Hand-over note after visiting a group of technical colleges and two small assembly shops.

They need a six-axis robot arm that bolts to a bench, for teaching and for light pick and place. We expect 300 a year.

**Work**
- It handles 3 kg, with the load's centre up to 50 mm off the tool face, anywhere in reach.
- Reach is 540 mm from the shoulder axis to the wrist centre.
- The base sweeps at least 300°.
- Base, shoulder and elbow turn at 110°/s or more, and the three wrist axes at 150°/s or more.
- It returns to a taught point within ±0.1 mm.

**Fitting in**
- The benches have four M8 threads on a 192 mm circle. The foot stays inside a 250 mm circle.
- Two people lift it into place, so the mass is 25 kg at most.
- Their grippers have a 10 mm centring spigot, a 4 mm pin 13 mm from the centre, and eight M4 screws on a 64 mm circle.
- There is no room for a control cabinet. Only a mains lead and the signal leads may reach the arm, and no cable may hang outside the moving links.

**Supply and surroundings**
- It runs from single-phase mains, 100 to 240 V, and is rated at 360 W averaged over a working cycle.
- The rooms are dusty, with some splashing: IP54, up to 35 °C.

**Safety**
- After an emergency stop or a mains failure, no joint may drop or sink.
- A trapped person must be freed with the mains off.

**The maker**
It is a small machine builder with its own machining. The volume does not carry hardened dies for the large parts, and two fitters assemble every arm with hand tools.

**Design reasoning**

## What 3 kg at full stretch asks of each joint

I put the tool face 92 mm ahead of the wrist centre. With the arm level, the load then hangs 540 + 92 + 50 = 682 mm from the shoulder axis, and gives 3 × 9.81 × 0.682 = 20.1 N m. The links add about 9.81 × (4.6 × 0.13 + 2.2 × 0.29 + 2.6 × 0.47 + 1.6 × 0.595) = 33 N m, from estimated masses in kg and levers in m. The shoulder holds 53 N m.

At the elbow the load gives 3 × 9.81 × 0.422 = 12.4 N m and the links about 11.3, so 23.7 N m. A plain reducer of size 17 is rated at 24 N m, and links 3 % heavier than estimated would use that up, as would a brake at J5. I take the high-torque version in the same housing, rated at 31 N m.

An error of 0.1 mm at 682 mm is 30 arc seconds, which settles the type of gearing.

## Layout: forks, belts and hollow axes

| Choice | Taken | Rejected, and why |
|---|---|---|
| Shoulder, elbow, wrist bend | link held on both sides in a fork, servo beside the joint on a belt | Servo on the joint's axis, outside the reducer: at the shoulder it would reach 44.5 + 120 = 164.5 mm from the mid-plane, against 95.5 mm over the cover. |
| Gearing | strain wave, 80:1 and 100:1 | Planetary with 3 arc minutes of play: 0.6 mm at the load |
| Large bodies | sand castings | Milled from solid: the upper arm needs a block of 116 × 133 × 376 mm, or 15.7 kg |
| Electronics | in the base, below the first reducer | A cabinet, which the brief rules out |

The upper arm is 260 mm long, and the elbow is 280 mm from the wrist centre along the forearm. The roll axis lies 25 mm off the elbow axis. At the forks, belts run under the covers on one side and cables under those on the other.

## Six drives against their loads

| Joint | Servo | Belt × reducer | Rated / peak, N m | Holds, N m | Speed |
|---|---|---|---|---|---|
| J1 base | 100 W | 1.5 × 80 | 26.7 / 74 | 0 | 145°/s |
| J2 shoulder | 200 W | 1.5 × 100 | 66.8 / 157 | 53 | 133°/s |
| J3 elbow | 100 W | 1.4 × 100 | 31 / 54 | 23.7 | 133°/s |
| J4 roll | 50 W | 1.5 × 80 | 7.8 / 23 | about 5.7 | 172°/s |
| J5 bend | 50 W | 1 × 100 | 7.8 / 28 | about 5.0 | 172°/s |
| J6 tool | 40 W | 100, direct | 7.8 / 27 | 0, load on axis | 210°/s |

For J2 the working is 200 W / 314.2 rad/s × 150 × 0.7 = 66.8 N m. From J3 outward the reducer sets the rated torque, not the servo. The drive of J3 is limited to a peak of 54 N m, which keeps the force on its stop pin at 54 / 0.0315 = 1.7 kN. The fastest motor is that of J6, at 3,500 of its 4,000 rpm.

In each fork the reducer's crossed roller bearing locates the link. On the cable side a thin ball bearing on a hollow steel trunnion supports it, with 0.3 mm of end float so that the two do not fight.

The screws of the J5 output are small for their load. Its peak of 28 N m on six M3 at 13 mm radius asks 359 N each, or 2.4 kN of clamp at a friction of 0.15. I use class 12.9.

## Stops hidden inside the joints

J1, J2, J3 and J5 have steel stop pins inside the joints. Those of the forked joints touch a polyurethane plug 0.2° past the range and metal at 0.8°. At J2 the pin takes 157 / 0.044 = 3.6 kN. The J1 pin is waisted, so that it bends in a crash and can be replaced. J4 and J6 turn more than a full turn and have only software limits.

## Pieces, materials and processes at 300 a year

| Pieces | Material | Process, and what it asks of the shape |
|---|---|---|
| Base, shoulder, upper arm, elbow, forearm, wrist | A356 | Sand cast, all but the base round cores; milled, powder coated; walls about 4.5 mm, drafted sides |
| Six side covers | A356 | Sand cast, foot milled, tumbled, coated; 3.5 mm walls |
| Adapter ring, input housings, elbow side plate | 6061-T6 | Turned and drilled; the side plate's stop track milled |
| Roll shaft | 7075-T6 | Turned and drilled |
| Input shafts, trunnions, stop pins | C45 | Turned, blackened; the shafts' flats and key seats milled |
| Tool flange | stainless 303 | Turned, drilled, polished |
| Cable sleeves | acetal | Turned |
| Motor plates, lids, bearing caps, connector plate, seal ring | 5052-H32 | Laser cut |
| Roll motor bracket | galvanised steel | Laser cut, one bend |
| Electronics bracket | 6063-T6 | Sawn from stock angle |
| Joint seals | nitrile | Moulded |
| Cover, panel and bottom gaskets | silicone | Laser cut |
| Inner lid gaskets | foam | Laser cut |
| Control board | FR4 | Etched and assembled |

Servos, reducers, bearings, belts, pulleys, power supply and connectors are bought.

## Power, heat and stopping inside a closed base

A 36 V, 600 W supply and the control board stand on an aluminium angle that is screwed to the bottom lid. A fan would need openings, so heat leaves through angle, lid and casting. At 360 W and 95 % efficiency the supply loses 19 W. At an estimated 1.6 K/W it runs 30 K above the room.

The emergency stop has two channels. All axes brake under power within 0.5 s; then timers cut the motor supply and apply the spring brakes of J2 and J3. A sunk button in the rear panel lifts both brakes. With the mains off it needs a 24 V battery on the terminal block.

## One cable path through five turning joints

The lead to the shoulder is 5.3 mm thick and rises through a sleeve of 17 mm bore in J1. Further leads run from servo to servo through trunnions of 40 and 22 mm bore and a 10 mm sleeve in J4. They are tied on both sides of each of these five joints. J4 twists its lead 185° over 152 mm, or 1,217° a metre, and the AWG22 robot wire there bears 2,990. There are no hoses, and no lead runs on to the gripper.

## Order of assembly and service

1. Fit the J1 reducer, motor and belt to the base, then the shoulder.
2. Plug supply and board in under the foot and close the lid.
3. Put the upper arm, with its reducer, into the shoulder's fork; add trunnion, input unit, motor and belt.
4. Build the J4 drive into the elbow housing and fit the elbow in the same way.
5. Add roll shaft, forearm, wrist, tool drive and flange.
6. Thread and tie each lead along with its joint; those inside the elbow go in before its side plate closes. At the end, test earth, brakes and both stop channels, then close the covers.

Slotted motor plates tension four of the belts, three with the covers off and that of J1 from below, with the bottom lid off. The J4 belt is tensioned by a cam, reached through the elbow trunnion.

## Check against the brief

| Target | Verdict |
|---|---|
| 3 kg, centre 50 mm off the face | To be tested: J2 needs 53 of 66.8 N m, the largest share, and J3 needs 23.7 of 31 N m. The brake that J5 lacks, if as heavy as that of J3, would add at J3 9.81 × 0.19 × 0.28 = 0.5 N m, which leaves 6.8 for heavier links |
| Reach 540 mm | Met: 260 + 280 |
| Base sweep 300° | Met: 350° |
| 110 and 150°/s | Met: 133 and 172°/s at the slowest joints |
| ±0.1 mm | To be tested; all joints share the 30 arc seconds, so the scatter of gears, belts and encoders has to be added up first |
| Bench threads, 250 mm circle | Met: Ø9 holes on 192 mm, foot 216 mm |
| 25 kg | Estimated 21 kg without the wrist brakes and battery asked for here; to be weighed with them |
| Gripper interface | Met: 10 mm bore, 4 mm pin hole at 13 mm, eight M4 on 64 mm |
| No cabinet, no outside cable on the links | Met for the arm itself; **missed for a powered gripper**, whose cable or hose has no way inside and must hang outside. Question to the buyer: would an inner lead to a socket on the wrist do, with a short loop outside past J6, and J6 limited to half a turn each way? |
| 100 to 240 V | Met: the supply takes 100 to 240 V, and at 100 V its 600 W draw 600 / 0.95 / 100 = 6.3 A, under the 8 A fuse |
| 360 W average | To be tested; the motors' ratings add up to 540 W, so the cycle decides |
| IP54, 35 °C | To be tested; the inlet is tight only with its plug in. In a room at 35 °C the supply reaches 35 + 30 = 65 °C by its own loss alone. The heat of servos, board and braking resistor must be added, and the total held against the limits of supply and servos, before release |
| No joint drops or sinks | **Missed at the wrist**: it has no brakes, and when loaded sinks slowly against its shorted windings. J4 and J5 need spring brakes on their reducers' inputs, and room has to be found for them |
| Freeing a trapped person | **Missed while no battery is fitted**, then to be tested: it needs the 24 V battery connected, a second hand to hold the arm up, and joints that yield to a push through their gearing. The base must hold a battery that bears its heat, and each brake needs its own release button, so that only one joint gives |
| No hardened dies for large parts | Met: the six bodies and six covers are sand cast |
| Two fitters, hand tools, 300 a year | Not shown: the hours per arm, and tools to press in bearings, pins and seals by hand, have to be worked out on the first arm |

Trade-offs that I accept:
- With the forearm rolled more than 4° from flat, the controller ends J3 at -210° instead of -220°.
- Changing the J4 belt means lifting the elbow out.
- The upper arm's belt cheek is thick beside J3 and may hold shrinkage, so the first castings are cut open there.

Dangers that I don't accept:
- No joint has a force sensor, so work beside people needs guarding. Each arm comes with a bench guard, whose gate has two contacts in series with those of the stop button. For teaching inside it, a key switch puts the two contacts of an enabling switch in the gate's place and opens an input of the terminal block. Without a signal there the controller keeps to 250 mm/s, so a broken wire slows the arm too.
- The brakes of J2 and J3 sit on the motor shafts and hold through the belts, so a torn belt lets that joint fall. They must move to the reducers' input shafts, with a sensor there that sets them when a belt tears; the covers grow wider.
- The edge of the J2 stop pin's hole may bruise at peak torque: it bears about 3,570 / (12 × 8.5) × (1 + 6 × 7.5 / 8.5) = 220 MPa, and cast A356-T6 yields at about 165. It needs a steel bush or a lower peak in the J2 drive.

I have yet to draw the brakes of J2 to J5, the belt sensors, the battery, the release buttons and, unless the peak of the J2 drive is lowered, the bush for its stop pin into the model that follows, and the guard with its switches beside it. They hold up its release, and so does the buyer's answer on the gripper's lead.

design.py (build123d, millimetres) builds the pieces and their assembly, and ends with product, the parts list, where each made piece names the folder of its shop programs. Its other words: bodies: what moves as one, the first standing still; joins: how the copies of a body hold; joints: a tree, each at 0 in the pose drawn; couples: gears, screws, belts and cables; order: each copy with the way it comes from, and how far; show: about six seconds of the product at work; stands: false if it is held, hung or bolted down; mounted: what a wall, door or bench holds; yearly: how many are made in a year; spec: the ratings, loads, sizes and flows of such a product; drives: what moves each axis; tools: tool points with their payload; harnesses: wires and cables with their ends, holds and runs, cut to length. Part 1 of 4:

FILE: design.py
"""Six-axis desktop robot arm: 3 kg payload, 540 mm reach, controller and supply in the base."""

import math
from bisect import bisect
from functools import cache
from itertools import accumulate
from types import SimpleNamespace as Sizes

from build123d import *


# Each link has its own frame: -x forward, y across, z up. Belts run on the side DRIVE, cables on the side IDLE.
DRIVE, IDLE = -1, 1
SIDES = (DRIVE, IDLE)

# Axes
SHOULDER_Z = 340
UPPER_LENGTH = 260
ELBOW_OFFSET = 25
FORE_LENGTH = 280
TOOL_LENGTH = 92
POSE = {"J1": 0, "J2": 5, "J3": 10, "J4": -5, "J5": 0, "J6": 0}
TRAVEL = {"J1": (-175, 175), "J2": (-102, 118), "J3": (-220, 40), "J4": (-185, 185), "J5": (-125, 125), "J6": (-360, 360)}  # J2 counts from upright; the middle of its 110 each way lies 8 forward
# The controller keeps the links apart and off the base: with the forearm rolled over 4 degrees from flat, J3 ends at -210.

# Castings and covers
WALL = 4.5
COVER_WALL = 3.5
DRAFT = 1.2
BODY_DRAFT = 1.8  # on the sculpted housings
GAP = 1.5  # between links that turn on each other
BLEND, CHEEK_EDGE = 3, 1.5  # radii where bosses and cheeks grow out of a casting, and on the inner edges of the arm's cheeks
LEAD_IN = 0.5
EDGE_BREAK = 0.3  # chamfer on the tool flange's holes, and on the foot, seams, rims and recesses of base, shoulder and upper arm; the covers are tumbled
SPOT_FACE = 2  # taken off a cast face on which screws bear
SEAT_RECESS = 0.3  # a reducer drops this far into its seat in the fork
GASKET_T, GASKET_SEATED = 0.5, 0.4
FOAM_T, FOAM_SEATED = 1.5, 1  # under the two inner lids

# Base
FOOT_D, FOOT_T = 216, 16
BASE_D, BASE_H = 167, 176
PANEL_X, PANEL_Z, PANEL_W, PANEL_TOP, PANEL_R = 88, 46, 82, 77, 14

# Shoulder
SEAM_Z = BASE_H + GAP
DOME = ((BASE_D / 2, SEAM_Z), (82, 201), (77.5, 222), (68, 240), (55, 251.5), (40, 257))
CHEEK_R, CHEEK_WAIST_Z, CHEEK_FLANK_R, CHEEK_PROUD = 58.5, 225, 740, 0.8
CHEEK = ((0, SHOULDER_Z, CHEEK_R), -CHEEK_FLANK_R, (0, 2 * CHEEK_WAIST_Z - SHOULDER_Z, CHEEK_R), -CHEEK_FLANK_R)
SHOULDER = Sizes(chain=CHEEK, fork=45.5, seat=44.5, seat_r=56, rim=63, lip=3.7, crotch=260, blend=14, draft=2.5, screws=((-53, SHOULDER_Z), (53, SHOULDER_Z)), low_screws=((-42, 185), (42, 185)))
SHOULDER_CROWN = ((SEAM_Z, 66.1, 83.5, 38), (200, 65.3, 83.5, 48), (230, 64.6, 84.5, 64), (270, 64.4, 88, 80), (310, 64.4, 93.5, 86), (SHOULDER_Z, 64.4, 95.5, 87))  # z, y at the edge, y at the crown, degrees of ellipse

# Upper arm
DRUM_R, DRUM_HALF, DRUM_EDGE, SHANK_BLEND = 60.5, 43, 3, 5
UPPER_FOOT, UPPER_HEAD = (23, 112, 48), (0, UPPER_LENGTH, 54)
BANANA = (UPPER_FOOT, 480, UPPER_HEAD, -215)
SHANK = ((0, 0, DRUM_R), 600, (*UPPER_FOOT[:2], UPPER_FOOT[2] + 0.5), -125)
UPPER = Sizes(chain=BANANA, fork=44.5, seat=42.5, seat_r=52.5, rim=58, lip=WALL, crown=92, roll=34, screws=((38, 290.5), (-38, 229), (-19.5, 112), (65.5, 112)), low_screws=())
RIDGE = ((-28, 132), (-19, 183), 41, 9)  # crotch of the fork: foot and peak of its front, slope of its back, radius at the peak
NECK_RELIEF = Sizes(x=30, z=183, long=76, half=46.5, corner=10)  # milled into both cheeks from behind, so that the folded elbow's neck has 2.5 a side

# Elbow; rows are x, bottom, top, half width, fullness
ROLL_SEAM, ROLL_D = 104, 88
ELBOW_HALF = 37.5
ELBOW_ROWS = ((-ROLL_SEAM, -19, 69, 44, 2), (-90, -19.5, 69.5, 44, 2.05), (-76, -23, 70, 44, 2.4), (-62, -34, 69.5, 44, 3.2), (-44, -50, 67.5, 44, 4.4), (-24, -60, 62.5, 44, 5.6), (55, -61, 56, 44, 6))
ELBOW_BACK = 56
ELBOW_DISH = (56, 88, 44.5)  # the sides are flat to the first radius and rise to the third value at the second

# Forearm
FORE_R, FORE_SPAN = 46, 100
OBLONG = ((0, 0, FORE_R), 2000, (FORE_SPAN, 0, FORE_R), 2000)
FORE = Sizes(chain=OBLONG, fork=41, seat=39.5, seat_r=44, rim=52, lip=WALL, crown=74, roll=22, crotch=78, screws=[(x, s * 40.5) for x in (0, FORE_SPAN) for s in SIDES], low_screws=())
NECK_X = FORE_LENGTH - ROLL_SEAM - GAP
NECK_ROWS = ((FORE.crotch, -45, 45, 46, 7), (105, -45, 45, 48, 5), (125, -44.5, 44.5, 51, 3.2), (142, -44, 44, 50, 2.3), (152, -44, 44, 45.5, 2.05), (162, -44, 44, 44, 2), (NECK_X, -44, 44, 44, 2))

# Wrist
RING_X, RING_D, RING_T = 57, 80, 9
END_D = 74
WRIST_HALF = FORE.seat - GAP
WRIST_ROWS = ((-RING_X, -40, 40, 40, 2), (-45, -41.5, 41.5, 40, 2.4), (-25, -43.5, 43.5, 41, 4.2), (-2, -45, 45, 42, 6.5), (45, -45, 45, 42, 6.5))
WRIST_BACK = 45
WRIST_DISH = (46, 58, 40.5)
WRIST_BOSS_R = 41.5  # the faced rounds that carry the seals

# Threads and screws
PITCH = {3: 0.5, 4: 0.7, 5: 0.8, 6: 1}
CLEAR = {3: 3.4, 4: 4.5, 5: 5.5, 6: 6.6}
CAP_HEAD = {3: (5.5, 2.5), 4: (7, 3), 6: (10, 5)}  # ISO 4762: head and key
SUNK_HEAD = 2.24  # ISO 10642, in thread diameters
TOOTHED_T, RING_TERMINAL_T = 0.5, 1
PLAY = 0.04  # comes off every pilot
TIGHT, SLIDING, END_FLOAT = 0.02, 0.03, 0.3  # a support bearing is pressed into its seat, and a trunnion slides in it; one shoulder stands off, so that the reducer alone locates the link
NOTCH_W, NOTCH_SEAT, LOW_SEAT = 7, 6, 4  # recesses for the cover screws
TICK_W, TICK_L, TICK_DEEP = 1.5, 6, 0.7  # zero marks of J1, J2 and J4; J3 (at +40) and J5 are zeroed against the metal of their stops, J6 by the pin hole of the flange
KEYS = {8: (2, 1.2), 11: (4, 2.5), 12: (4, 2.5)}  # DIN 6885 A, by shaft: side of the key, and depth of its seat
BEARINGS = {"688": (8, 16, 5), "608": (8, 22, 7), "6801": (12, 21, 5), "6001": (12, 28, 8), "6806": (30, 42, 7), "6810": (50, 65, 7), "6812": (60, 78, 10)}  # bore, outside, width

# Hollow strain wave units of J1 and J4
HOLLOW_20 = Sizes(size=20, ratio=80, rated=34, peak=74, d=95, flange=8, pcd=84, n=12, body=74, depth=25.5, out_z=19, length=51.5, bore=21, shaft=26, recess=31, out_d=62, out_pcd=46, out_m=4, in_d=34, in_pcd=27.5, grams=(938, 276, 120))
HOLLOW_14 = Sizes(size=14, ratio=80, rated=7.8, peak=23, d=74, flange=7, pcd=64, n=8, body=54, depth=26, out_z=19, length=52.5, bore=14, shaft=18, recess=23, out_d=45, out_pcd=34, out_m=3, in_d=27, in_pcd=20.5, grams=(480, 140, 65))

# A link in a fork is centred round its reducer's output and clocked by a dowel; shoulder and roll shaft have a spigot in the hollow unit's recess, and their screws hold its crash torque
OUTPUT_PILOT, OUTPUT_PROUD = 2.5, 3.5
HOLLOW_RECESS, SPIGOT_L, SPIGOT_WALL = 2, 1.8, 1.5
CLOCK_D, CLOCK_HOLE, CLOCK_SEAT, CLOCK_INSET = 3, 3.02, 5, 5

# Input shafts of J2, J3 and J5; z runs outward from the reducer's face
# A small bearing floats beside the wave generator, a large one is clamped beside the pulley, and a lip seal runs on the collar between them. They take 0.9 and 1.9 times the belt's pull.
LARGE_INPUT = Sizes(name="Large", floating="6801", fixed="6001", d=12, collar=15, seal=26, pilot=67, pcd=76, flange=84, boss=58, cap_pcd=50, wave_seat=10, wave_t=10, pulley_seat=11, key=8)
SMALL_INPUT = Sizes(name="Small", floating="688", fixed="608", d=8, collar=10, seal=19, pilot=46, pcd=52, flange=58, boss=41, cap_pcd=34, wave_seat=6, wave_t=6, pulley_seat=8, key=6)
CHEEK_T, INPUT_FLANGE, INPUT_PILOT, FIXED_Z = 8.5, 3.5, 4, 9
CAP_T, CAP_NIP, SPACER_L = 1.5, 0.2, 3  # the fixed bearing stands proud of its seat by the nip, so that the cap always presses it
LIP_SEAL_Z, LIP_SEAL_W = 1.5, 7
PILOT_RING = Sizes(cord=1, z=-2, wide=1.4, deep=0.75)  # the O-ring that shuts a grease chamber, or the elbow's side
WAVE_Z, FLAT = -4.5, 0.5
JOURNAL_OVER = 0.007  # k5 under the bearings of a shaft that turns

# Strain wave units of J2, J3, J5 and J6: the simple unit type, with full-length teeth and no input bearings of its own. Size 17 is the high-torque version; the drive limits its peak, for the sake of the stop pin's hole
CUP_25 = Sizes(size=25, ratio=100, rated=67, peak=157, d=110, flange=9, pcd=102, n=12, m=4, body=86, length=34, chamber=19, wave=60, out_d=74, out_pcd=42, out_n=8, out_m=6, input=LARGE_INPUT, grams=(860, 460, 150))
CUP_17 = Sizes(size=17, ratio=100, rated=31, peak=54, d=80, flange=7, pcd=74, n=12, m=3, body=62, length=26, chamber=15, wave=41, out_d=52, out_pcd=27, out_n=6, out_m=5, input=SMALL_INPUT, grams=(380, 170, 50))
CUP_14 = Sizes(size=14, ratio=100, rated=7.8, peak=28, d=70, flange=6, pcd=64, n=8, m=3, body=53, length=22, chamber=13.5, wave=34, out_d=44, out_pcd=26, out_n=6, out_m=3, input=SMALL_INPUT, grams=(260, 105, 35))
TOOL_RING, WRIST_RING, CORD, CORD_GROOVE = 50, 70, 1.5, (2, 1.2)  # the O-rings on both sides of the black ring: in the face of reducer 14, and in that of the wrist

# Integrated 36 V servos: frame, corner, pilot, bolt circle, shaft, and the lengths of winding, brake and encoder-driver
FRAME_60 = dict(frame=60, corner=5, pilot=50, pilot_h=3, pcd=70, m=4, shaft=11, shaft_l=24)
FRAME_40 = dict(frame=40, corner=3.5, pilot=30, pilot_h=2, pcd=46, m=3, shaft=8, shaft_l=20)
PLUGS = {"Mini-Fit 2x5": (22.2, 9.6, 9), "Mini-Fit 2x3": (13.8, 9.6, 9), "Mini-Fit 2x2": (9.6, 9.6, 9), "Micro-Fit 2x4": (12.9, 6.9, 6), "Micro-Fit 2x2": (6.9, 6.9, 6), "JST VH 3": (11.9, 8.5, 7)}
BASE_SERVO = Sizes(name="Base servo", watts=100, **FRAME_60, stator=52, brake=0, driver=30, rear=False, sockets=((0, "Mini-Fit 2x2"),), grams=(480, 130, 0, 140))
SHOULDER_SERVO = Sizes(name="Shoulder servo", watts=200, **FRAME_60, stator=62, brake=28, driver=30, rear=False, sockets=((-7, "Mini-Fit 2x5"), (16, "Micro-Fit 2x4")), grams=(600, 180, 330, 140))
ELBOW_SERVO = Sizes(name="Elbow servo", watts=100, **FRAME_40, stator=60, brake=30, driver=26, rear=False, sockets=((-6.5, "Micro-Fit 2x4"), (8.5, "Micro-Fit 2x2")), grams=(330, 90, 190, 70))
WRIST_SERVO = Sizes(name="Wrist servo", watts=50, **FRAME_40, stator=32, brake=0, driver=20, rear=True, sockets=((-7, "Micro-Fit 2x2"), (7, "Micro-Fit 2x2")), grams=(200, 50, 0, 60))
TOOL_SERVO = Sizes(name="Tool servo", watts=40, frame=50, corner=0, pilot=20, pilot_h=1.5, pcd=32, m=3, shaft=10, shaft_l=0, stator=17, brake=0, driver=11, rear=True, sockets=((0, "Micro-Fit 2x2"),), grams=(120, 35, 0, 40))
TOOL_SEAL = Sizes(collar=TOOL_SERVO.shaft, seal=18, wide=4)  # the tool servo's nose stands in the reducer's grease, so it comes with a lip seal on its shaft
SOCKET_BACK = 7
MOTOR_KEY_Z, MOTOR_KEY_L = 10.5, 12

# Motor plates, slotted along the belt
LARGE_PLATE = Sizes(t=4, half=((30, 43), (-12, 43), (-27.5, 31), (-30, 25.5)), corner=4, slots=[(u, s * 38) for u in (-5, 22) for s in SIDES], window=(66, 62))
SMALL_PLATE = Sizes(t=3, half=((32.3, 15), (21, 21), (-21, 21), (-32.3, 15)), corner=4, slots=[(u * 27, s * 11) for u in SIDES for s in SIDES], window=(44, 42))
SLOT_TRAVEL, WINDOW_R, BAY_CORNER = 3, 5.5, 4.2
SHEET, BEND_R, LID_T = 2, 2, 1.5

# Timing belts and pulleys; only the motor's pulley has flanges, so a slack belt slides on and off the other
HTD3 = Sizes(name="HTD 3M", pitch=3, width=9, back=0.8, land=0.38, tooth=0.95, groove=1.1, sunk=0.15)
GT2 = Sizes(name="GT2", pitch=2, width=6, back=0.4, land=0.25, tooth=0.58, groove=0.68, sunk=0.08)
HUB_L, HUB_WALL, PULLEY_FLANGE, PULLEY_SPARE = 6, 5, 1, 2


def stage(form, small, large, teeth):
    """A belt stage, with the distance between its shafts."""
    r1, r2 = (n * form.pitch / (2 * math.pi) for n in (small, large))
    span = (teeth - (small + large) / 2) * form.pitch / 2
    for _ in range(6):
        a = math.asin((r1 - r2) / span)
        span = (teeth * form.pitch - r1 * (math.pi + 2 * a) - r2 * (math.pi - 2 * a)) / (2 * math.cos(a))
    return Sizes(form=form, small=small, large=large, teeth=teeth, r1=r1, r2=r2, a=a, span=span, middle=HUB_L + PULLEY_FLANGE + (form.width + 1) / 2)


BELTS = {"J1": stage(HTD3, 30, 45, 67), "J2": stage(HTD3, 30, 45, 118), "J3": stage(HTD3, 20, 28, 127), "J4": stage(GT2, 40, 60, 102), "J5": stage(GT2, 30, 30, 135)}

# Stop pins, r from the joint's axis. Each squeezes a buffer by about 0.4 and then lands on the metal end of its track, which bears the drive's peak torque
LARGE_STOP = Sizes(d=12, r=44, collar=16, stub=8)
SMALL_STOP = Sizes(d=8, r=31.5, collar=12, stub=6)
STOP_REACH, STOP_COLLAR_T, STOP_TOP, TRACK_PLAY, TRACK_DEEP = 3.5, 1.3, 6, 0.3, 4
BUFFER_D, BUFFER_H = 5, 3.5
TO_BUFFER, TO_METAL = 0.2, 0.8  # degrees past the joint's range

# Trunnions, whose lip keeps the stop pin in, with their sealed bearings
LARGE_TRUNNION = Sizes(name="Large", bearing="6810", bore=40, pcd=62, flange=70, lip=78, stop=LARGE_STOP)
SMALL_TRUNNION = Sizes(name="Small", bearing="6806", bore=22, pcd=42, flange=50, lip=55, stop=SMALL_STOP)
TRUNNION_FLANGE, TRUNNION_REBATE, TRUNNION_STEP = 3, 1.5, 3

# Greased lip seals of the forked joints and the tool flange; d: the outside of the groove. In a fork the lip runs on the cheek's milled seat, outside stop track and reducer
DRUM_SEAL = Sizes(name="Drum seal", d=108)
ELBOW_SEAL = Sizes(name="Elbow seal", d=97)
FORK_SEAL = Sizes(name="Fork seal", d=79)
FLANGE_SEAL = Sizes(name="Flange seal", d=78)
REDUCER_SEAL = Sizes(name="Reducer seal", d=114, deep=5)  # on the belt side of J2 the lip runs round the reducer's flange

# The three forked joints; belt: the direction from motor to joint; web: inner face of the wall that the output is screwed to; post: where the lead is tied on it; stop: the direction of the pin
J2 = Sizes(name="J2", link=SHOULDER, centre=(0, SHOULDER_Z), unit=CUP_25, servo=SHOULDER_SERVO, plate=LARGE_PLATE, belt=90, web=-2.5, post=(0, 0), trunnion=LARGE_TRUNNION, stop=90, seals={IDLE: DRUM_SEAL}, notch=(10, -31, 30, 26), ties=((35, 272, 90), (-16, 290, 90)))
J3 = Sizes(name="J3", link=UPPER, centre=(0, UPPER_LENGTH), unit=CUP_17, servo=ELBOW_SERVO, plate=SMALL_PLATE, belt=97, web=-11, post=(16, 0), trunnion=SMALL_TRUNNION, stop=90, seals={DRIVE: ELBOW_SEAL, IDLE: FORK_SEAL}, notch=(-11, -24, 22, 34), ties=((49.5, 132, 90), (3, 196, 92)))
J5 = Sizes(name="J5", link=FORE, centre=(0, 0), unit=CUP_14, servo=WRIST_SERVO, plate=SMALL_PLATE, belt=180, web=-12, post=(0, 0), trunnion=SMALL_TRUNNION, stop=180, seals={DRIVE: FORK_SEAL, IDLE: FORK_SEAL}, notch=None, ties=((66, -7, 0),))
TIE_POST_L, SHORT_POST_L, POST_D, MOUNT_FLOOR, MOUNT_H = 30, 12, 6, 2.5, 6
PILLAR_STUD = {3: 5, 4: 6}

# Inside the base
FOOT_PCD, FOOT_HOLE, FOOT_DOWEL, DOWEL_ASIDE = 192, 9, 6, 13
DECK_Z, DECK_T, WELL_D, CAVITY_D = 145, 8, 148, (162, 159)
BOTTOM_D, BOTTOM_PCD, BOTTOM_Z, BOTTOM_T = 178, 170, 5, 4
FLOOR_Z = BOTTOM_Z - GASKET_SEATED
PILLAR_L = 40
BASE_STOP_R, BASE_STOP_Z, BASE_STOP_BOSS, STOP_BOSS = 67, 155, 22, 16
BASE_STOP = Sizes(foot=10, collar=11.5, waist=8, tip=5, tip_l=5.5, high=20)  # the waist bears J1's peak torque (1.1 kN); in a crash it bends at 2.2 kN and takes 9 J in 4 mm, so the castings stay whole
DOWEL_D, DOWEL_L, DOWEL_HOLE, DOWEL_SEAT = 6, 26, 5.97, 19
SEAL_RING = Sizes(d=160, t=1.5, pcd=112, room=162)  # the unbroken face on which the lip of J1 runs
BASE_SEAL_Z = BASE_H - SEAL_RING.t
BASE_SEAL_D, ROLL_SEAL_D, SEAL_W, SEAL_DEEP, SEAL_BEAD, LIP_SQUEEZE = 157, 85, 2.5, 2, 0.2, 0.5
BASE_MOTOR = (-BELTS["J1"].span, 0, DECK_Z - DECK_T - PILLAR_L - LARGE_PLATE.t)
BASE_SLEEVE = Sizes(d=20, bore=17, length=71, flange=34, screws=(26, 2, 67.5))
SLEEVE_FLANGE, SLEEVE_PLAY = 1.5, 0.1
DECK_POST = (52, 6)
SUPPLY, SUPPLY_Z, SUPPLY_HOLES, SUPPLY_PLUG_Y = (35, 127, 76.2), 48.3, (115.6, 64.8), 52  # the 3 x 5 inch size
BRACKET = Sizes(x=31, t=5, half=63.5, high=80, foot=40, screws=[(u, v) for u in (12, 32) for v in (-48, 0, 48)])  # a stock angle; x is its back, and its foot lies under the supply
BOARD, BOARD_Z, BOARD_HOLES, STANDOFF_L = (120, 72, 1.6), 45, (102, 62), 6
BOARD_PEGS = [(x, 29.3) for x in (-43, -34.6, -28, -11.2)] + [(-0.5, 31.32)]  # Molex 5569 and 43045 headers
EARTH_AT, DECK_EARTHS = (-30, 54), ((42, 42), (-6, 62))
RESISTOR, RESISTOR_AT, RESISTOR_HOLES, RESISTOR_FOOT, RESISTOR_LUG = (14, 49, 15), (15, -56), ((10.7, 19.85), (-10.7, -19.85)), 2, 36  # the 50 W size
ON_RESISTOR = Plane((*RESISTOR_AT, DECK_Z - DECK_T), (0, -1, 0), (0, 0, -1)).location
PANEL = Sizes(plate=(74, 56, 10), window=(60, 50, 4.5), screws=[(u * 33.5, PANEL_Z + v * 18) for u in SIDES for v in SIDES], inlet=(14.5, PANEL_Z), terminal=(-15.5, 37.5), serial=(-21, 62.5), release=(-6.5, 62.5))
PANEL_SEAT = PANEL_X - LID_T - GASKET_SEATED
INLET_CUT, INLET_DEEP, INLET_TABS = (27.5, 47.5), 24, {"L": (-7, -15.5), "N": (7, -15.5), "PE": (0, -11.5)}  # IEC 60320 C14
TERMINAL_CUT, TERMINAL_PROUD, TERMINAL_DEEP, TERMINAL_PITCH, TERMINAL_ROWS = (19, 30), 5, 12, 3.81, 9
SERIAL_D, SERIAL_DEEP = 12, 11
RELEASE_D, RELEASE_DEEP = 8, 14

# Inside the shoulder
HUB_Z = DECK_Z + HOLLOW_20.out_z
HUB_D, HUB_FLOOR, HUB_CUP, SHOULDER_FLOOR = 68, 7, 56, 5
HUB_RIM_R = 8  # the lead leaves the cup over this radius, with 9 under the servo at the low end of its slots
SHOULDER_LID = Sizes(d=74, hole=58, pcd=66, z=256, wall=4)
CROTCH_BEVEL = (29, 22.5)  # where the crotch falls away behind, and how steeply

# Inside elbow and forearm
ROLL_SEAT_X, ROLL_DECK = -76, 8
ROLL_OUT_X = ROLL_SEAT_X - HOLLOW_14.out_z
ROLL_MOTOR_X, ROLL_MOTOR_Y = -28, 10.5
ROLL_MOTOR_Z = ELBOW_OFFSET - math.sqrt(BELTS["J4"].span ** 2 - ROLL_MOTOR_Y ** 2)
ROLL_BRACKET = Sizes(low=-5, high=17, toe=12, tongue=(-15, -5, 24), screws=((-7.5, 0), (7.5, 0)), cam=(0, 4), guides=((-18, 1), (-10, 17)))  # both screws and the cam lie in line with the bore of the trunnion
CAM_SCREW = Sizes(m=4, length=5, head=7, high=3.5, throw=0.8, lift=0.3)
GUIDE_SCREW = Sizes(m=3, length=4.5, d=4, shoulder=2.1, head=7, high=1.8)  # DIN 923 M3 x 2
GUIDE_PLAY = 0.1
GAUGE_AT, GAUGE_D = (-42, -6), 5  # with J3 at 0, a hole in the cheek and one in the elbow line up on the middle of the belt's span
ELBOW_SIDE, ELBOW_OPENING, SIDE_PLATE_PCD, ELBOW_TIE = 5, 88, 96, (14, 25)
ROLL_COLLAR_D, ROLL_SPIGOT, NECK_FLOOR, PULLER_PCD, ROLL_DOWEL_R = 64, 2, 8.5, 52, 25
NECK_INSIDE = NECK_X - ROLL_SPIGOT - NECK_FLOOR
ROLL_SLEEVE = Sizes(d=13, bore=10, length=88, flange=27, screws=(20, 2, 112.5))
FORE_LID = Sizes(d=58, hole=42, pcd=50)

# Inside the wrist
WRIST_BORE, WRIST_BORE_L, WRIST_FRONT = 56, 26, 12
RING_RECESS, RING_WEB, RING_SPIGOT = 2, 4, 2
TOOL_UNIT_X = RING_X + RING_T - RING_RECESS
END_WALL, END_RIM = 1.5, 9.5  # the cup's skirt, and its floor under the blind outer threads
TOOL_PCD, TOOL_BORE, TOOL_PIN = 64, 10, 4  # a tool is centred in the bore and clocked by the pin hole, both H7


# Outlines and sculpted bodies

def rise(angle):
    return math.tan(math.radians(angle))


def polar(r, angle, centre=(0, 0)):
    return centre[0] + r * math.cos(math.radians(angle)), centre[1] + r * math.sin(math.radians(angle))


def circle_of(d, count, start=0, centre=(0, 0)):
    return [polar(d / 2, start + 360 * k / count, centre) for k in range(count)]


def across(y):
    """The plane at y on which a link's side view (x, z) is drawn."""
    return Plane.XZ.offset(-y)


def arcs(chain, inset=0):
    """A chain is circles (x, z, r), counter-clockwise, each followed by the radius of the arc that joins it to the next (negative: hollow). Gives centre, radius, start and end of every arc."""
    circles, rounds = chain[::2], []
    for (ax, az, ar), r, (bx, bz, br) in zip(circles, chain[1::2], circles[1:] + circles[:1]):
        a, b = Vector(ax, az), Vector(bx, bz)
        span, way = (b - a).length, (b - a).normalized()
        along = ((r - ar) ** 2 - (r - br) ** 2 + span ** 2) / (2 * span)
        aside = math.copysign(math.sqrt((r - ar) ** 2 - along ** 2), r)
        rounds += [(a, ar - inset), (a + way * along + Vector(-way.Y, way.X) * aside, r - inset)]
    meet = [c + (c - d) * (r / (s - r)) for (c, r), (d, s) in zip(rounds, rounds[1:] + rounds[:1])]
    return [(c, r, meet[k - 1], meet[k]) for k, (c, r) in enumerate(rounds)]


def outline(chain, inset=0):
    return Face(Wire([Edge.make_tangent_arc(a, Vector(0, 0, r).cross(a - c), b) for c, r, a, b in arcs(chain, inset)]))


def slab(chain, half, inset=0, draft=DRAFT):
    """The chain's outline at y = -half and +half, swelling by the draft to the parting at y = 0."""
    swell = half * rise(draft)
    return Solid.make_loft([across(y) * outline(chain, i).outer_wire() for y, i in ((-half, inset), (0, inset - swell), (half, inset))], ruled=True)


def pillow(chain, link, side, wall=0):
    """A domed cover on the chain's outline, or with wall the room under it."""
    foot = link.rim + GASKET_SEATED
    steps = [polar(1, a) for a in (3, 14, 26, 38, 50, 62, 74, 83, 90)]
    (c0, s0), roll, high = steps[0], link.roll - wall, link.crown - wall - foot
    return Solid.make_loft([across(side * (foot + high * (s - s0) / (1 - s0))) * outline(chain, wall + roll * (1 - c / c0)).outer_wire() for c, s in steps])


def eased(rows, keys):
    """Rows between the given ones, by their first value, on curves that never overshoot."""
    steps = [b[0] - a[0] for a, b in zip(rows, rows[1:])]
    rates = [[(v - u) / h for u, v in zip(a, b)] for a, b, h in zip(rows, rows[1:], steps)]
    slopes = [rates[0], *([2 * p * q / (p + q) if p * q > 0 else 0 for p, q in zip(a, b)] for a, b in zip(rates, rates[1:])), rates[-1]]
    out = []
    for key in keys:
        k = min(max(bisect([r[0] for r in rows], key) - 1, 0), len(steps) - 1)
        t, h = (key - rows[k][0]) / steps[k], steps[k]
        out.append([(1 + 2 * t) * (1 - t) ** 2 * a + t * (1 - t) ** 2 * h * p + t * t * (3 - 2 * t) * b + t * t * (t - 1) * h * q for a, b, p, q in zip(rows[k], rows[k + 1], slopes[k], slopes[k + 1])])
    return out


def section(x, bottom, top, half, n, rake):
    """Half of a link's outline across x. n: 2 an ellipse, 6 nearly square; rake: how much of the draft leans it along x."""
    z, high = (bottom + top) / 2, (top - bottom) / 2
    lean = rise(BODY_DRAFT) * half * min(n - 2, 1) * (1 - rake ** 2)
    turns = [k * math.pi / 400 for k in range(401)]
    out = [math.sin(t) ** (2 / n) if 0 < k < 400 else 0 for k, t in enumerate(turns)]
    fine = [Vector(half * r, z + (high - lean * r) * math.copysign(abs(math.cos(t)) ** (2 / n), math.cos(t))) for t, r in zip(turns, out)]
    run = [0, *accumulate((b - a).length for a, b in zip(fine, fine[1:]))]
    spots = [(bisect(run, s := run[-1] * k / 12) - 1, s) for k in range(1, 12)]
    points = [fine[0], *(fine[i] + (fine[i + 1] - fine[i]) * ((s - run[i]) / (run[i + 1] - run[i])) for i, s in spots), fine[-1]]
    ways = [Vector(way * half, -lean).normalized() * (run[-1] / 12) for way in (1, -1)]
    plane = Plane((x, 0, 0), (-rake * rise(BODY_DRAFT), 1, 0), (1, rake * rise(BODY_DRAFT), 0))
    return plane * Wire([Edge.make_spline(points, ways, parameters=list(range(13)), scale=False), Edge.make_line(fine[-1], fine[0])])


def body(rows, wall=0, back=0, nose=0):
    """A smooth solid through rows, or with wall the room in it. back: radius of the barrel that closes the last row; nose: edge radius at the first."""
    near = [(rows[max(k - 1, 0)], rows[min(k + 1, len(rows) - 1)]) for k in range(len(rows))]
    rows = [(r[0], *(r[i] + way * wall * math.hypot(1, (b[i] - a[i]) / (b[0] - a[0])) for i, way in ((1, 1), (2, -1), (3, -1))), r[4], 0) for r, (a, b) in zip(rows, near)]
    if back:
        x, bottom, top, half, n, _ = rows.pop()
        z, high = (bottom + top) / 2, (top - bottom) / 2
        for f in (1, 0.99, 0.97, 0.93, 0.87, 0.8, 0.7, 0.6, 0.5, 0.4, 0.3, 0.2, 0.12):
            rake = math.sqrt(1 - f * f)
            rows.append((x - back + (back - wall) * rake, z - high * f, z + high * f, half * (1 - 0.3 * (1 - f) ** 4), n, rake))
    if nose:
        x, bottom, top, *rest = rows[0]
        rows = [*((x + polar(nose, 15)[0] - c, bottom + nose - s, top - nose + s, *rest) for c, s in (polar(nose, a) for a in (15, 40, 65, 90))), *rows[1:]]
    run = [0, *accumulate(math.hypot(b[0] - a[0], max(abs(v - u) for u, v in zip(a[1:4], b[1:4]))) for a, b in zip(rows, rows[1:]))]
    side = Solid.make_loft([section(*r[1:]) for r in eased([(s, *r) for s, r in zip(run, rows)], [run[-1] * k / 23 for k in range(24)])])
    return side.fuse(side.mirror(Plane.XZ), tol=1e-4)


def dish(half, flat, edge, high, side):
    """What is taken off a housing's side so that it turns between the cheeks of a fork."""
    slope = (high - half) / (edge - flat)
    profile = [(0, half), (flat, half), (edge + 10, high + 10 * slope), (edge + 10, high + 20), (0, high + 20)]
    return Solid.revolve(Face(Wire.make_polygon([(r, side * y, 0) for r, y in profile])), 360, Axis.Y)


def pin_y(x, z, d, y0, y1):
    """A cylinder across a link."""
    return Solid.make_cylinder(d / 2, abs(y1 - y0), Plane((x, min(y0, y1), z), x_dir=(0, 0, 1), z_dir=(0, 1, 0)))


def pin_x(y, z, d, x0, x1):
    return Solid.make_cylinder(d / 2, abs(x1 - x0), Plane((min(x0, x1), y, z), x_dir=(0, 0, 1), z_dir=(1, 0, 0)))


def pin_z(x, y, d, z0, z1):
    return Solid.make_cylinder(d / 2, abs(z1 - z0), Plane((x, y, min(z0, z1))))


def prism_y(face, y0, y1):
    """A side view drawn out from y0 to y1."""
    return Solid.extrude(across(y0) * face, (0, y1 - y0, 0))


def block(x0, x1, y0, y1, z0, z1):
    return Solid.make_box(abs(x1 - x0), abs(y1 - y0), abs(z1 - z0), Plane((min(x0, x1), min(y0, y1), min(z0, z1))))


# The outside of each link

def creases(part, *solids):
    """The sharp edges of a part that lie on the surface of all these solids."""
    def sharp(edge):
        normals = [face.normal_at(edge @ 0.5) for face in part.faces() if any(edge.is_same(e) for e in face.edges())]
        return normals[0].dot(normals[-1]) < 0.995
    return part.edges().filter_by(lambda e: all(s.shell().distance_to(e @ t) < 0.01 for s in solids for t in (0.2, 0.5, 0.8))).filter_by(sharp)


@cache
def base_skin():
    with BuildPart() as skin:
        with BuildSketch(Plane.YZ.offset(60)) as boss:  # connector boss
            with Locations((0, FOOT_T)):
                Trapezoid(PANEL_W, PANEL_TOP - FOOT_T, 90 - DRAFT, align=(Align.CENTER, Align.MIN))
            fillet(boss.vertices().group_by(Axis.Y)[-1], PANEL_R)
        extrude(amount=PANEL_X - 60)
        fillet(skin.faces().sort_by(Axis.X)[-1].edges().filter_by(lambda e: e.center().Z > FOOT_T + 1), 2)
        add(Rot(0, 0, 180) * turned((0, FOOT_T), (BASE_D / 2 + (BASE_H - FOOT_T) * rise(1.05), FOOT_T), (BASE_D / 2, BASE_H), (0, BASE_H)))
        fillet(creases(skin.part).filter_by_position(Axis.Z, FOOT_T + 1, BASE_H - 1), BLEND)
        add(turned((0, 0), (FOOT_D / 2, 0), (FOOT_D / 2 - FOOT_T * rise(2), FOOT_T), (0, FOOT_T)))
        fillet(skin.edges().filter_by(lambda e: abs(e.center().Z - FOOT_T) < 0.01), 2)
        add(block(PANEL_X, PANEL_X + 5, -PANEL_W, PANEL_W, FOOT_T, PANEL_Z), mode=Mode.SUBTRACT)  # the boss is faced down to the foot
    return skin.part


@cache
def shoulder_block():
    """Dome and cheeks, before the fork is opened."""
    with BuildPart() as dome:
        with BuildSketch(Plane.YZ):
            with BuildLine():
                Spline(*DOME, tangents=((-0.02, 1), (-1, 0.25)))
                Polyline(DOME[-1], (0, DOME[-1][1]), (0, SEAM_Z), DOME[0])
            make_face()
        revolve(axis=Axis.Z)
    with BuildPart() as skin:
        add(slab(CHEEK, 100, (100 - SHOULDER.rim) * rise(SHOULDER.draft) - CHEEK_PROUD, SHOULDER.draft))
        split(bisect_by=Plane.XY.offset(SEAM_Z))
        add(dome.part)
        fillet(skin.edges().filter_by(lambda e: e.geom_type == GeomType.BSPLINE and e.bounding_box().size.Y > 5 and e.bounding_box().size.Z > 5), SHOULDER.blend)
        add(block(-100, 100, -SHOULDER.rim, SHOULDER.rim, 0, 500), mode=Mode.INTERSECT)
        add(dome.part.cut(block(-100, 100, -SHOULDER.rim, SHOULDER.rim, 0, 500)))
    return skin.part


def crotch_bevel(drop=0):
    x, slope = CROTCH_BEVEL
    edge = (x, SHOULDER.crotch - drop)
    return prism_y(Face(Wire.make_polygon([polar(-20, -slope, edge), polar(60, -slope, edge), (x + 60, SHOULDER.crotch + 8)])), -SHOULDER.seat - drop, SHOULDER.seat + drop)


def raised_seats(link, z, stock):
    """The two seats inside a fork; their edges slope, to lead the link in."""
    r, steps = link.seat_r, {s: link.fork - link.seat + stock + SEAT_RECESS * (s == DRIVE) for s in SIDES}
    return [face_y(-s, s * link.fork, [(0, z)])[0] * turned((0, -2), (r, -2), (r, 0), (r - step, step), (0, step)) for s, step in steps.items()]


def shoulder_skin(stock=0):
    """The block with its fork opened; stock: what the raised seats have before they are cut."""
    with BuildPart() as skin:
        add(shoulder_block())
        with BuildSketch(Plane.YZ.offset(-100)):
            with Locations((0, SHOULDER.crotch)):
                RectangleRounded(2 * SHOULDER.fork, 200, 5, align=(Align.CENTER, Align.MIN))
        gap = extrude(amount=200, mode=Mode.SUBTRACT)
        fillet(creases(skin.part, gap), BLEND)
        add(crotch_bevel(), mode=Mode.SUBTRACT)
        add(raised_seats(SHOULDER, SHOULDER_Z, stock))
    return skin.part


def cheek_half_width(z):
    (head, r, _, turn), (flank, hollow, _, _) = arcs(CHEEK)[:2]
    return math.sqrt(r * r - (z - head.Y) ** 2) if z > turn.Y else -flank.X - math.sqrt(hollow ** 2 - (z - flank.Y) ** 2)


@cache
def shoulder_shell(wall=0):
    """The shoulder cover's body, or with wall the room under it: it leaves the dome flush and swells to a round head."""
    foot, low = SHOULDER.rim + GASKET_SEATED - bool(wall), SEAM_Z + 1.2 * wall
    levels = [low + (SHOULDER_Z - 22 - low) * k / 9 for k in range(10)] + [SHOULDER_Z - d for d in (13, 7, 3, 0)]
    sections = []
    for z, edge, crown, turn in eased([*SHOULDER_CROWN, (SHOULDER_Z + 30, *SHOULDER_CROWN[-1][1:])], levels):
        half, (c0, s0) = cheek_half_width(z) - wall, polar(1, turn)
        edge -= wall * c0 ** 3
        quarter = [(half * s / s0, edge + (crown - wall - edge) * (c - c0) / (1 - c0)) for c, s in (polar(1, turn * k / 8) for k in range(9))]
        flanks = [Edge.make_spline([Vector(way * x, y, z) for x, y in quarter], [Vector(way * half / s0, 0, 0), Vector(way * half * c0 / s0, (edge + wall - crown) * s0 / (1 - c0), 0)],
                                   parameters=[math.radians(turn) * k / 8 for k in range(9)], scale=False) for way in SIDES]
        sections.append(Wire([*flanks, *Wire.make_polygon([(-half, edge, z), (-half, foot, z), (half, foot, z), (half, edge, z)], close=False).edges()]))
    head = Face(Wire([flanks[0], *Wire.make_polygon([(-half, edge, z), (-half, foot, z), (0, foot, z), (0, crown - wall, z)], close=False).edges()]))
    return Solid.make_loft(sections).fuse(Solid.revolve(head, 180, Axis((0, 0, SHOULDER_Z), (0, 1, 0))), tol=1e-4)


@cache
def shank():
    """Drum and shank, with the blends that lead up to the cheeks."""
    x, z, r = UPPER_FOOT
    r += (UPPER.rim - DRUM_HALF - SHANK_BLEND) * rise(DRAFT) - 0.1
    with BuildPart() as blends:
        with BuildSketch(Plane.XY.shift_origin((x, 0, 0)).offset(z)):
            with Locations((r - 1, DRUM_HALF - 1)):
                Rectangle(SHANK_BLEND + 1, SHANK_BLEND + 1, align=Align.MIN)
            with Locations((r + SHANK_BLEND, DRUM_HALF + SHANK_BLEND)):
                Circle(SHANK_BLEND + 0.05, mode=Mode.SUBTRACT)
        revolve(axis=Axis((x, 0, z), (0, 1, 0)), revolution_arc=180)
        add(prism_y(outline(SHANK, DRUM_EDGE + 1), 0, UPPER.rim), mode=Mode.INTERSECT)
        mirror(about=Plane.XZ)
    with BuildPart() as skin:
        add(slab(SHANK, DRUM_HALF, DRUM_HALF * rise(DRAFT)))
        fillet(skin.edges().filter_by(lambda e: abs(e.center().Y) > DRUM_HALF - 0.01), DRUM_EDGE)
        add(blends.part)
    return skin.part


@cache
def upper_block():
    """Drum, shank and cheeks, before the fork is opened."""
    return shank() + slab(BANANA, UPPER.rim)


def ridge(grow=0):
    """Side view of the room above the upper arm's crotch, whose back falls away so that the forearm can fold over it."""
    foot, peak, slope, radius = RIDGE
    with BuildSketch() as room:
        Polygon((-100, foot[1]), foot, peak, polar(170, -slope, peak), (120, 360), (-100, 360), align=None)
        fillet(room.vertices().sort_by_distance((*peak, 0))[0], radius)
        if grow:
            offset(amount=grow)
    return room.face()


def upper_skin(stock=0):
    """The block with its fork opened; stock: what the raised seats have before they are cut."""
    cheeks = slab(BANANA, UPPER.rim)
    with BuildPart() as gap:
        add(prism_y(ridge(), -UPPER.fork, UPPER.fork))
        fillet(gap.edges().filter_by(lambda e: abs(e.center().Y) > 1 and RIDGE[0][0] < e.center().X < 100 and e.center().Z < UPPER_LENGTH), SHANK_BLEND)
    with BuildPart() as skin:
        add(cheeks)
        add(gap.part, mode=Mode.SUBTRACT)
        fillet(creases(skin.part, gap.part, cheeks), CHEEK_EDGE)
        add([shank() - prism_y(ridge(CHEEK_EDGE), -UPPER.rim, UPPER.rim), *raised_seats(UPPER, UPPER_LENGTH, stock)])
    return skin.part


@cache
def elbow_skin():
    with BuildPart() as skin:
        add(body(ELBOW_ROWS, back=ELBOW_BACK))
        add([dish(ELBOW_HALF, *ELBOW_DISH, s) for s in SIDES], mode=Mode.SUBTRACT)
    return skin.part


@cache
def fore_neck():
    return body(NECK_ROWS, nose=8)


def fore_skin(stock=0):
    """stock: what the raised seats have before they are cut."""
    with BuildPart() as skin:
        add(slab(OBLONG, FORE.rim))
        add(block(-80, NECK_X, -FORE.fork, FORE.fork, -80, 80), mode=Mode.SUBTRACT)
        fillet(skin.edges().filter_by(lambda e: abs(e.center().Y) < FORE.fork + 0.01), CHEEK_EDGE)
        add(fore_neck())
        fillet(creases(skin.part, fore_neck()).filter_by(lambda e: e.center().X < NECK_X - 1 and abs(e.center().Y) > FORE.fork - 1), BLEND)
        add(raised_seats(FORE, 0, stock))
    return skin.part


@cache
def wrist_skin():
    with BuildPart() as skin:
        add(body(WRIST_ROWS, back=WRIST_BACK))
        add([dish(WRIST_HALF, *WRIST_DISH, s) for s in SIDES], mode=Mode.SUBTRACT)
    return skin.part


# Holes and seats. Each lies at spots whose z points out of the metal.

def face_x(way, x, points=((0, 0),)):
    return [Plane((x, y, z), x_dir=(0, 1, 0), z_dir=(way, 0, 0)).location for y, z in points]


def face_y(way, y, points=((0, 0),)):
    return [Plane((x, y, z), x_dir=(1, 0, 0), z_dir=(0, way, 0)).location for x, z, *_ in points]


def face_z(way, z, points=((0, 0),)):
    return [Plane((x, y, z), x_dir=(1, 0, 0), z_dir=(0, 0, way)).location for x, y in points]


def bore(spots, d, depth, fit=False, through=False):
    """A milled round; a fit has a lead-in, and all but the shallowest are bored to size."""
    mouth = [(d / 2 + LEAD_IN, 0), (d / 2, -LEAD_IN)] if fit else [(d / 2, 0)]
    return Sizes(kind="fit" if fit else "round", spots=spots, d=d, depth=depth, through=through, profile=[*mouth, (d / 2, -depth), (0, -depth)])


def back_face(spots, d, depth):
    """A shallow seat that is cut from behind, through the bore in its middle."""
    return Sizes(kind="back", spots=spots, d=d, depth=depth, profile=[(d / 2, 0), (d / 2, -depth), (0, -depth)])


def drilled(spots, d, depth, sink=0, reamed=False):
    """A through hole; sink: the diameter of its countersink."""
    mouth = [(sink / 2, 0), (d / 2, (d - sink) / 2)] if sink else [(d / 2, 0)]
    return Sizes(kind="ream" if reamed else "drill", spots=spots, d=d, depth=depth, sink=sink, profile=[*mouth, (d / 2, -depth), (0, -depth)])


def tapped(spots, m, depth, through=False):
    """A thread; a blind one ends in a flat-bottomed core hole."""
    core, floor = m - PITCH[m], depth + (0 if through else 1.6 * PITCH[m])
    below = [] if through else [(core / 2, -depth), (core / 2, -floor)]
    return Sizes(kind="tap", spots=spots, d=m, depth=depth, floor=floor, through=through, profile=[(m / 2, 0), (m / 2, -depth), *below, (0, -floor)])


def broken(cut):
    """The same hole, with the edge of its mouth broken."""
    mouth = [(cut.d / 2 + EDGE_BREAK, 0), (cut.d / 2, -EDGE_BREAK)]
    return Sizes(**vars(cut) | {"sink": cut.d + 2 * EDGE_BREAK, "profile": mouth + cut.profile[1:]})


def far_mouth(spots, d):
    """Breaks the edge where a drill of d came out, with a countersink whose pilot runs free in the hole."""
    return drilled(spots, d - 1, 1, sink=d + 2 * EDGE_BREAK)


def turned(*profile):
    """A solid of revolution about z from (radius, z) corners."""
    return Solid.revolve(Face(Wire.make_polygon([(r, 0, z) for r, z in profile])), 360, Axis.Z)


def machine(cuts):
    """Cuts a table of holes and seats into the part being built."""
    for cut in cuts.values():
        with Locations(*cut.spots):
            add(turned((0, 0), *cut.profile), mode=Mode.SUBTRACT)


def floor_of(joint):
    return joint.link.seat + CHEEK_T


def motor_spot(joint):
    """The motor's place in the side view, x toward the joint."""
    return Pos(*polar(-BELTS[joint.name].span, joint.belt, joint.centre)) * Rot(0, 0, joint.belt)


def motor_screws(joint):
    """The two far from the joint come first."""
    return face_y(DRIVE, -floor_of(joint), [tuple((motor_spot(joint) * Pos(*p)).position)[:2] for p in joint.plate.slots])


def cover_screws(link):
    return [*link.screws, *link.low_screws]


def fork_cuts(j):
    """Both cheeks of a fork."""
    floor, unit, trunnion = floor_of(j), j.unit, j.trunnion
    return {
        "input housing seat": bore(face_y(DRIVE, -floor, [j.centre]), unit.input.pilot, CHEEK_T, fit=True, through=True),
        "reducer face": back_face(face_y(IDLE, SEAT_RECESS - j.link.seat, [j.centre]), unit.d + 1, SEAT_RECESS),
        "input housing threads": tapped(face_y(DRIVE, -floor, circle_of(unit.input.pcd, 4, 45, j.centre)), 3, 6),
        "reducer screw holes": drilled(face_y(DRIVE, -floor, circle_of(unit.pcd, unit.n, 180 / unit.n, j.centre)), CLEAR[unit.m], CHEEK_T),
        "motor plate threads": tapped(motor_screws(j)[:2 if j is J5 else 4], j.servo.m, floor - j.link.fork, through=True),
        "trunnion seat": bore(face_y(IDLE, floor, [j.centre]), BEARINGS[trunnion.bearing][0] + TRUNNION_STEP, CHEEK_T, fit=True, through=True),
        "trunnion threads": tapped(face_y(IDLE, floor, circle_of(trunnion.pcd, 4, 45, j.centre)), 3, 6),
        "stop pin hole": drilled(face_y(IDLE, floor, [polar(trunnion.stop.r, j.stop, j.centre)]), trunnion.stop.d, CHEEK_T, reamed=True),
        "tie mount threads": tapped(face_y(IDLE, floor, j.ties), 3, 4.3),
        "cover threads": tapped([at for s in SIDES for at in face_y(s, s * j.link.rim, cover_screws(j.link))], 3, 7),
    }


def clock_spot(unit):
    """The dowel's place on a reducer's output, between two of its screws."""
    return [(unit.out_d / 2 - CLOCK_INSET, 0)]


def drum_cuts(j):
    """The reducer's pocket in the link that turns in a fork."""
    unit, side, out = j.unit, GAP - j.link.seat, j.unit.length - j.link.seat
    step = unit.flange + 1 - j.link.seat
    return {
        "room for the reducer flange": bore(face_y(DRIVE, side), unit.d + 1.5, step - side),
        "room for the reducer body": bore(face_y(DRIVE, step), unit.body + 2, out - OUTPUT_PILOT - step),
        "output pilot": bore(face_y(DRIVE, out - OUTPUT_PILOT), unit.out_d + PLAY, OUTPUT_PILOT, fit=True),
        "dowel hole": drilled(face_y(DRIVE, out, clock_spot(unit)), CLOCK_HOLE, j.web - out, reamed=True),
        "output screw holes": drilled(face_y(IDLE, j.web, circle_of(unit.out_pcd, unit.out_n, 180 / unit.out_n)), CLEAR[unit.out_m], j.web - out, sink=SUNK_HEAD * unit.out_m * (j is J3)),
        "tie post thread": tapped(face_y(IDLE, j.web, [j.post]), 3, j.web - out, through=True),
    }


def bearing_cuts(j, depth):
    """The seat of the trunnion's bearing, with its shoulder."""
    _, outer, wide = BEARINGS[j.trunnion.bearing]
    side = j.link.seat - GAP
    return {"bearing seat": bore(face_y(IDLE, side), outer - TIGHT, wide, fit=True), "bearing shoulder": bore(face_y(IDLE, side - wide), outer - 3.5, depth - wide, through=True)}


def pin_angles(j, past):
    """Where the stop pin stands on the turning link, so many degrees past each end of the range."""
    low, high = TRAVEL[j.name]
    return j.stop - high - past, j.stop - low + past


def buffer_spots(j):
    stop = j.trunnion.stop
    return [polar(stop.r, a) for a in pin_angles(j, TO_BUFFER + 2 * math.degrees(math.asin((stop.d + BUFFER_D) / 4 / stop.r)))]


def stop_track(j):
    """The groove that the stop pin runs in, with a pocket for a buffer in each end."""
    stop = j.trunnion.stop
    start, end = pin_angles(j, TO_METAL - math.degrees(TRACK_PLAY / stop.r))
    with BuildSketch() as track:
        SlotArc(Edge.make_three_point_arc(*(polar(stop.r, a) for a in (start, (start + end) / 2, end))), stop.d + 2 * TRACK_PLAY)
        with Locations(*buffer_spots(j)):
            Circle(BUFFER_D / 2)
    return track.face()


def rim(link, inset=0):
    """The outline of a cover's foot."""
    with BuildSketch() as face:
        add(outline(link.chain, inset))
        if link is SHOULDER:
            split(bisect_by=Plane.ZX.offset(SEAM_Z + inset))
    return face.face()


def bay(link, inset):
    """What lies inside a rim and its four screw bosses."""
    with BuildSketch() as face:
        add(rim(link, inset))
        with Locations(*link.screws):
            Circle(5.5, mode=Mode.SUBTRACT)
        for x, z in link.low_screws:
            with Locations((x + math.copysign(5, x), z - 5)):
                RectangleRounded(21, 21, 5.5, mode=Mode.SUBTRACT)
    return Face(face.face().outer_wire().offset_2d(-BAY_CORNER).offset_2d(BAY_CORNER))


def window(j, side):
    """The opening for the motor; on the idle side a notch lets the cable past a long one."""
    with BuildSketch() as face:
        with Locations(motor_spot(j)):
            RectangleRounded(*j.plate.window, WINDOW_R)
            if side == IDLE and j.notch:
                u, v, long, wide = j.notch
                with Locations((u, v)):
                    RectangleRounded(long, wide, 10)
    return face.face()

def open_cheeks(j):
    """Mills the bays and the windows into the fork being built."""
    for s in SIDES:
        extrude(across(s * floor_of(j)) * bay(j.link, j.link.lip), amount=15, dir=(0, s, 0), mode=Mode.SUBTRACT)
        extrude(across(s * floor_of(j)) * window(j, s), amount=floor_of(j) - j.link.fork + 0.5, dir=(0, -s, 0), mode=Mode.SUBTRACT)


def seal_groove(spot, d):
    return spot * turned((d / 2, 0), (d / 2, -SEAL_DEEP), (d / 2 - SEAL_W, -SEAL_DEEP), (d / 2 - SEAL_W, 0))


def seal_spot(j, side):
    """On the side of the link that turns in a fork."""
    return face_y(side, side * (j.link.seat - GAP))[0]


def fork_groove(j, side):
    return seal_groove(seal_spot(j, side), j.seals[side].d)


def engrave(plane):
    """Cuts a zero mark, from the plane's origin along its x, into the part being built."""
    with BuildSketch(plane.offset(-TICK_DEEP)) as mark:
        with Locations((TICK_L / 2 - 1, 0)):
            SlotCenterToCenter(TICK_L + 2, TICK_W)
    extrude(mark.sketch, amount=3, mode=Mode.SUBTRACT)


TICKS = {
    "base": Plane((-BASE_D / 2, 0, BASE_H), (0, 0, -1), (-1, 0, 0)),
    "shoulder": Plane((-BASE_D / 2, 0, SEAM_Z), (0, 0, 1), (-1, 0, 0)),
    "cheek": Plane((-CHEEK_R - 1.4, -SHOULDER.fork, SHOULDER_Z), (0, -1, 0), (-1, 0, 0)),
    "drum": Plane((0.7 - DRUM_R, 1.5 - DRUM_HALF, 0), (0, 1, 0), (-1, 0, 0)),
    "elbow": Plane((-ROLL_SEAM, -ROLL_D / 2, ELBOW_OFFSET), (1, 0, 0), (0, -1, 0)),
    "forearm": Plane((NECK_X, -ROLL_D / 2, 0), (-1, 0, 0), (0, -1, 0)),
}


# Base

TABLE_SCREWS, TABLE_DOWELS = circle_of(FOOT_PCD, 4, 45), [p for s in SIDES for p in circle_of(FOOT_PCD, 4, 45 + s * DOWEL_ASIDE)]
BASE_CUTS = {
    "recess for the lid": bore(face_z(-1, 0), BOTTOM_D + 0.6, BOTTOM_Z),
    "lid threads": tapped(face_z(-1, BOTTOM_Z, circle_of(BOTTOM_PCD, 6, 15)), 3, 7),
    "table screw holes": drilled(face_z(-1, 0, TABLE_SCREWS), FOOT_HOLE, FOOT_T),
    "table dowel holes": drilled(face_z(-1, 0, TABLE_DOWELS), FOOT_DOWEL, FOOT_T, reamed=True),
    "mouths of the screw holes": far_mouth(face_z(1, FOOT_T, TABLE_SCREWS), FOOT_HOLE),
    "mouths of the dowel holes": far_mouth(face_z(1, FOOT_T, TABLE_DOWELS), FOOT_DOWEL),
    "reducer seat": bore(face_z(1, DECK_Z), HOLLOW_20.body + PLAY, DECK_T, fit=True, through=True),
    "reducer threads": tapped(face_z(1, DECK_Z, circle_of(HOLLOW_20.pcd, HOLLOW_20.n, 15)), 3, DECK_T, through=True),
    "pillar threads": tapped(face_z(1, DECK_Z, [(BASE_MOTOR[0] + u, v) for u, v in LARGE_PLATE.slots]), 4, DECK_T, through=True),
    "room for the seal ring": bore(face_z(1, BASE_H), SEAL_RING.room, SEAL_RING.t),
    "top of the stop boss": bore(face_z(1, BASE_STOP_Z + SPOT_FACE, [(BASE_STOP_R, 0)]), BASE_STOP.collar + 0.7, SPOT_FACE),
    "earth threads": tapped(face_z(1, DECK_Z, DECK_EARTHS), 4, DECK_T, through=True),
    "resistor threads": tapped(face_z(1, DECK_Z, [tuple((ON_RESISTOR * Pos(*p)).position)[:2] for p in RESISTOR_HOLES]), 3, DECK_T, through=True),
    "tie post thread": tapped(face_z(1, DECK_Z, [DECK_POST]), 3, DECK_T, through=True),
    "stop pin hole": drilled(face_z(1, BASE_STOP_Z, [(BASE_STOP_R, 0)]), BASE_STOP.foot, BASE_STOP_Z - DECK_Z + DECK_T, reamed=True),
    "connector plate threads": tapped(face_x(1, PANEL_SEAT, PANEL.screws), 3, 7),
}


def base_rooms():
    """The cavity for the electronics and the well for the reducer"""
    low, high = CAVITY_D
    cavity = turned((0, -3), (low / 2, -3), (high / 2, DECK_Z - DECK_T), (0, DECK_Z - DECK_T))
    with BuildPart() as well:
        with BuildSketch(Plane.XY.offset(BASE_H + 3)):
            Circle(WELL_D / 2)
        extrude(amount=DECK_Z - BASE_H - 3, taper=2)
        fillet(well.faces().sort_by(Axis.Z)[0].edges(), 2.5)
        with Locations((BASE_STOP_R + 1, 0, DECK_Z)):  # boss for the stop pin
            Cone(BASE_STOP_BOSS / 2 + 1, BASE_STOP_BOSS / 2, BASE_STOP_Z + SPOT_FACE - DECK_Z, align=(Align.CENTER, Align.CENTER, Align.MIN), mode=Mode.SUBTRACT)
    return cavity.fillet(4, cavity.edges().filter_by(GeomType.CIRCLE).sort_by(Axis.Z)[-1:]), well.part


def panel_opening(sizes):
    with BuildSketch() as face:
        with Locations((0, PANEL_Z)):
            RectangleRounded(*sizes)
    return face.face()


PANEL_RECESS = (PANEL.plate[0] + 0.6, PANEL.plate[1] + 0.6, PANEL.plate[2] + 0.3)


def make_base():
    with BuildPart() as part:
        add(base_skin())
        add(base_rooms(), mode=Mode.SUBTRACT)
        add(seal_groove(Pos(0, 0, BASE_SEAL_Z), BASE_SEAL_D), mode=Mode.SUBTRACT)
        extrude(Plane.YZ.offset(PANEL_X) * panel_opening(PANEL_RECESS), amount=PANEL_SEAT - PANEL_X, mode=Mode.SUBTRACT)
        extrude(Plane.YZ.offset(PANEL_X) * panel_opening(PANEL.window), amount=-15, mode=Mode.SUBTRACT)
        machine(BASE_CUTS)
        engrave(TICKS["base"])
    return part.part


# Shoulder

SHOULDER_CUTS = fork_cuts(J2) | {
    "room for the input shaft": bore(face_z(-1, HUB_Z - SPIGOT_L), HOLLOW_20.recess - 2 * SPIGOT_WALL, SPIGOT_L + HOLLOW_RECESS),
    "spot face for the sleeve": bore(face_z(1, HUB_Z + HUB_FLOOR + SPOT_FACE), BASE_SLEEVE.flange + 6, SPOT_FACE),
    "spot faces for the output screws": bore(face_z(1, HUB_Z + HUB_FLOOR + SPOT_FACE, circle_of(HOLLOW_20.out_pcd, 8)), 9, SPOT_FACE),
    "seal ring threads": tapped(face_z(-1, SEAM_Z, circle_of(SEAL_RING.pcd, 4, 45)), 3, SHOULDER_FLOOR, through=True),
    "sleeve seat": bore(face_z(-1, HUB_Z + HOLLOW_RECESS), BASE_SLEEVE.d, HUB_FLOOR - HOLLOW_RECESS, fit=True, through=True),
    "output screw holes": drilled(face_z(-1, HUB_Z, circle_of(HOLLOW_20.out_pcd, 8)), CLEAR[4], HUB_FLOOR),
    "sleeve threads": tapped(face_z(1, HUB_Z + HUB_FLOOR, circle_of(*BASE_SLEEVE.screws)), 3, HUB_FLOOR + SPIGOT_L, through=True),
    "base stop pin hole": drilled(face_z(-1, SEAM_Z, [(-BASE_STOP_R, 0)]), DOWEL_HOLE, DOWEL_SEAT, reamed=True),
    "seat for the lid": bore(face_z(1, SHOULDER.crotch), SHOULDER_LID.d + 1, SHOULDER.crotch - SHOULDER_LID.z),
    "way for the driver": bore(face_z(1, SHOULDER_LID.z), SHOULDER_LID.hole, SHOULDER_LID.wall, through=True),
    "lid threads": tapped(face_z(1, SHOULDER_LID.z, circle_of(SHOULDER_LID.pcd, 4, 45)), 3, SHOULDER_LID.wall, through=True),
}


def shoulder_room():
    low, high = SEAM_Z + SHOULDER_FLOOR, SHOULDER_LID.z - SHOULDER_LID.wall
    with BuildPart() as room:
        with BuildSketch(Plane.YZ):
            with BuildLine():
                inner = [(r - WALL, z - WALL * k / 6) for k, (r, z) in enumerate(DOME[:-1])]
                Spline(*inner)
                Polyline(inner[-1], (0, inner[-1][1]), (0, SEAM_Z), inner[0])
            make_face()
        revolve(axis=Axis.Z)
        add(block(-48, 48, -SHOULDER.fork, SHOULDER.fork, low, high))
        add(block(-100, 100, -SHOULDER.fork, SHOULDER.fork, low, high), mode=Mode.INTERSECT)
        add(crotch_bevel(WALL), mode=Mode.SUBTRACT)
        add(pin_z(0, 0, HUB_CUP, HUB_Z + HUB_FLOOR + SPOT_FACE, low))
        fillet(room.edges().filter_by(GeomType.CIRCLE).filter_by(lambda e: abs(e.radius - HUB_CUP / 2) < 0.01).sort_by(Axis.Z)[-1], HUB_RIM_R)
        with BuildSketch(Plane.XY.offset(SEAM_Z)):  # boss for the stop pin
            with Locations((-BASE_STOP_R - 10, 0)):
                SlotCenterToCenter(20, STOP_BOSS)
        extrude(amount=DOWEL_SEAT, mode=Mode.SUBTRACT)
    return room.part
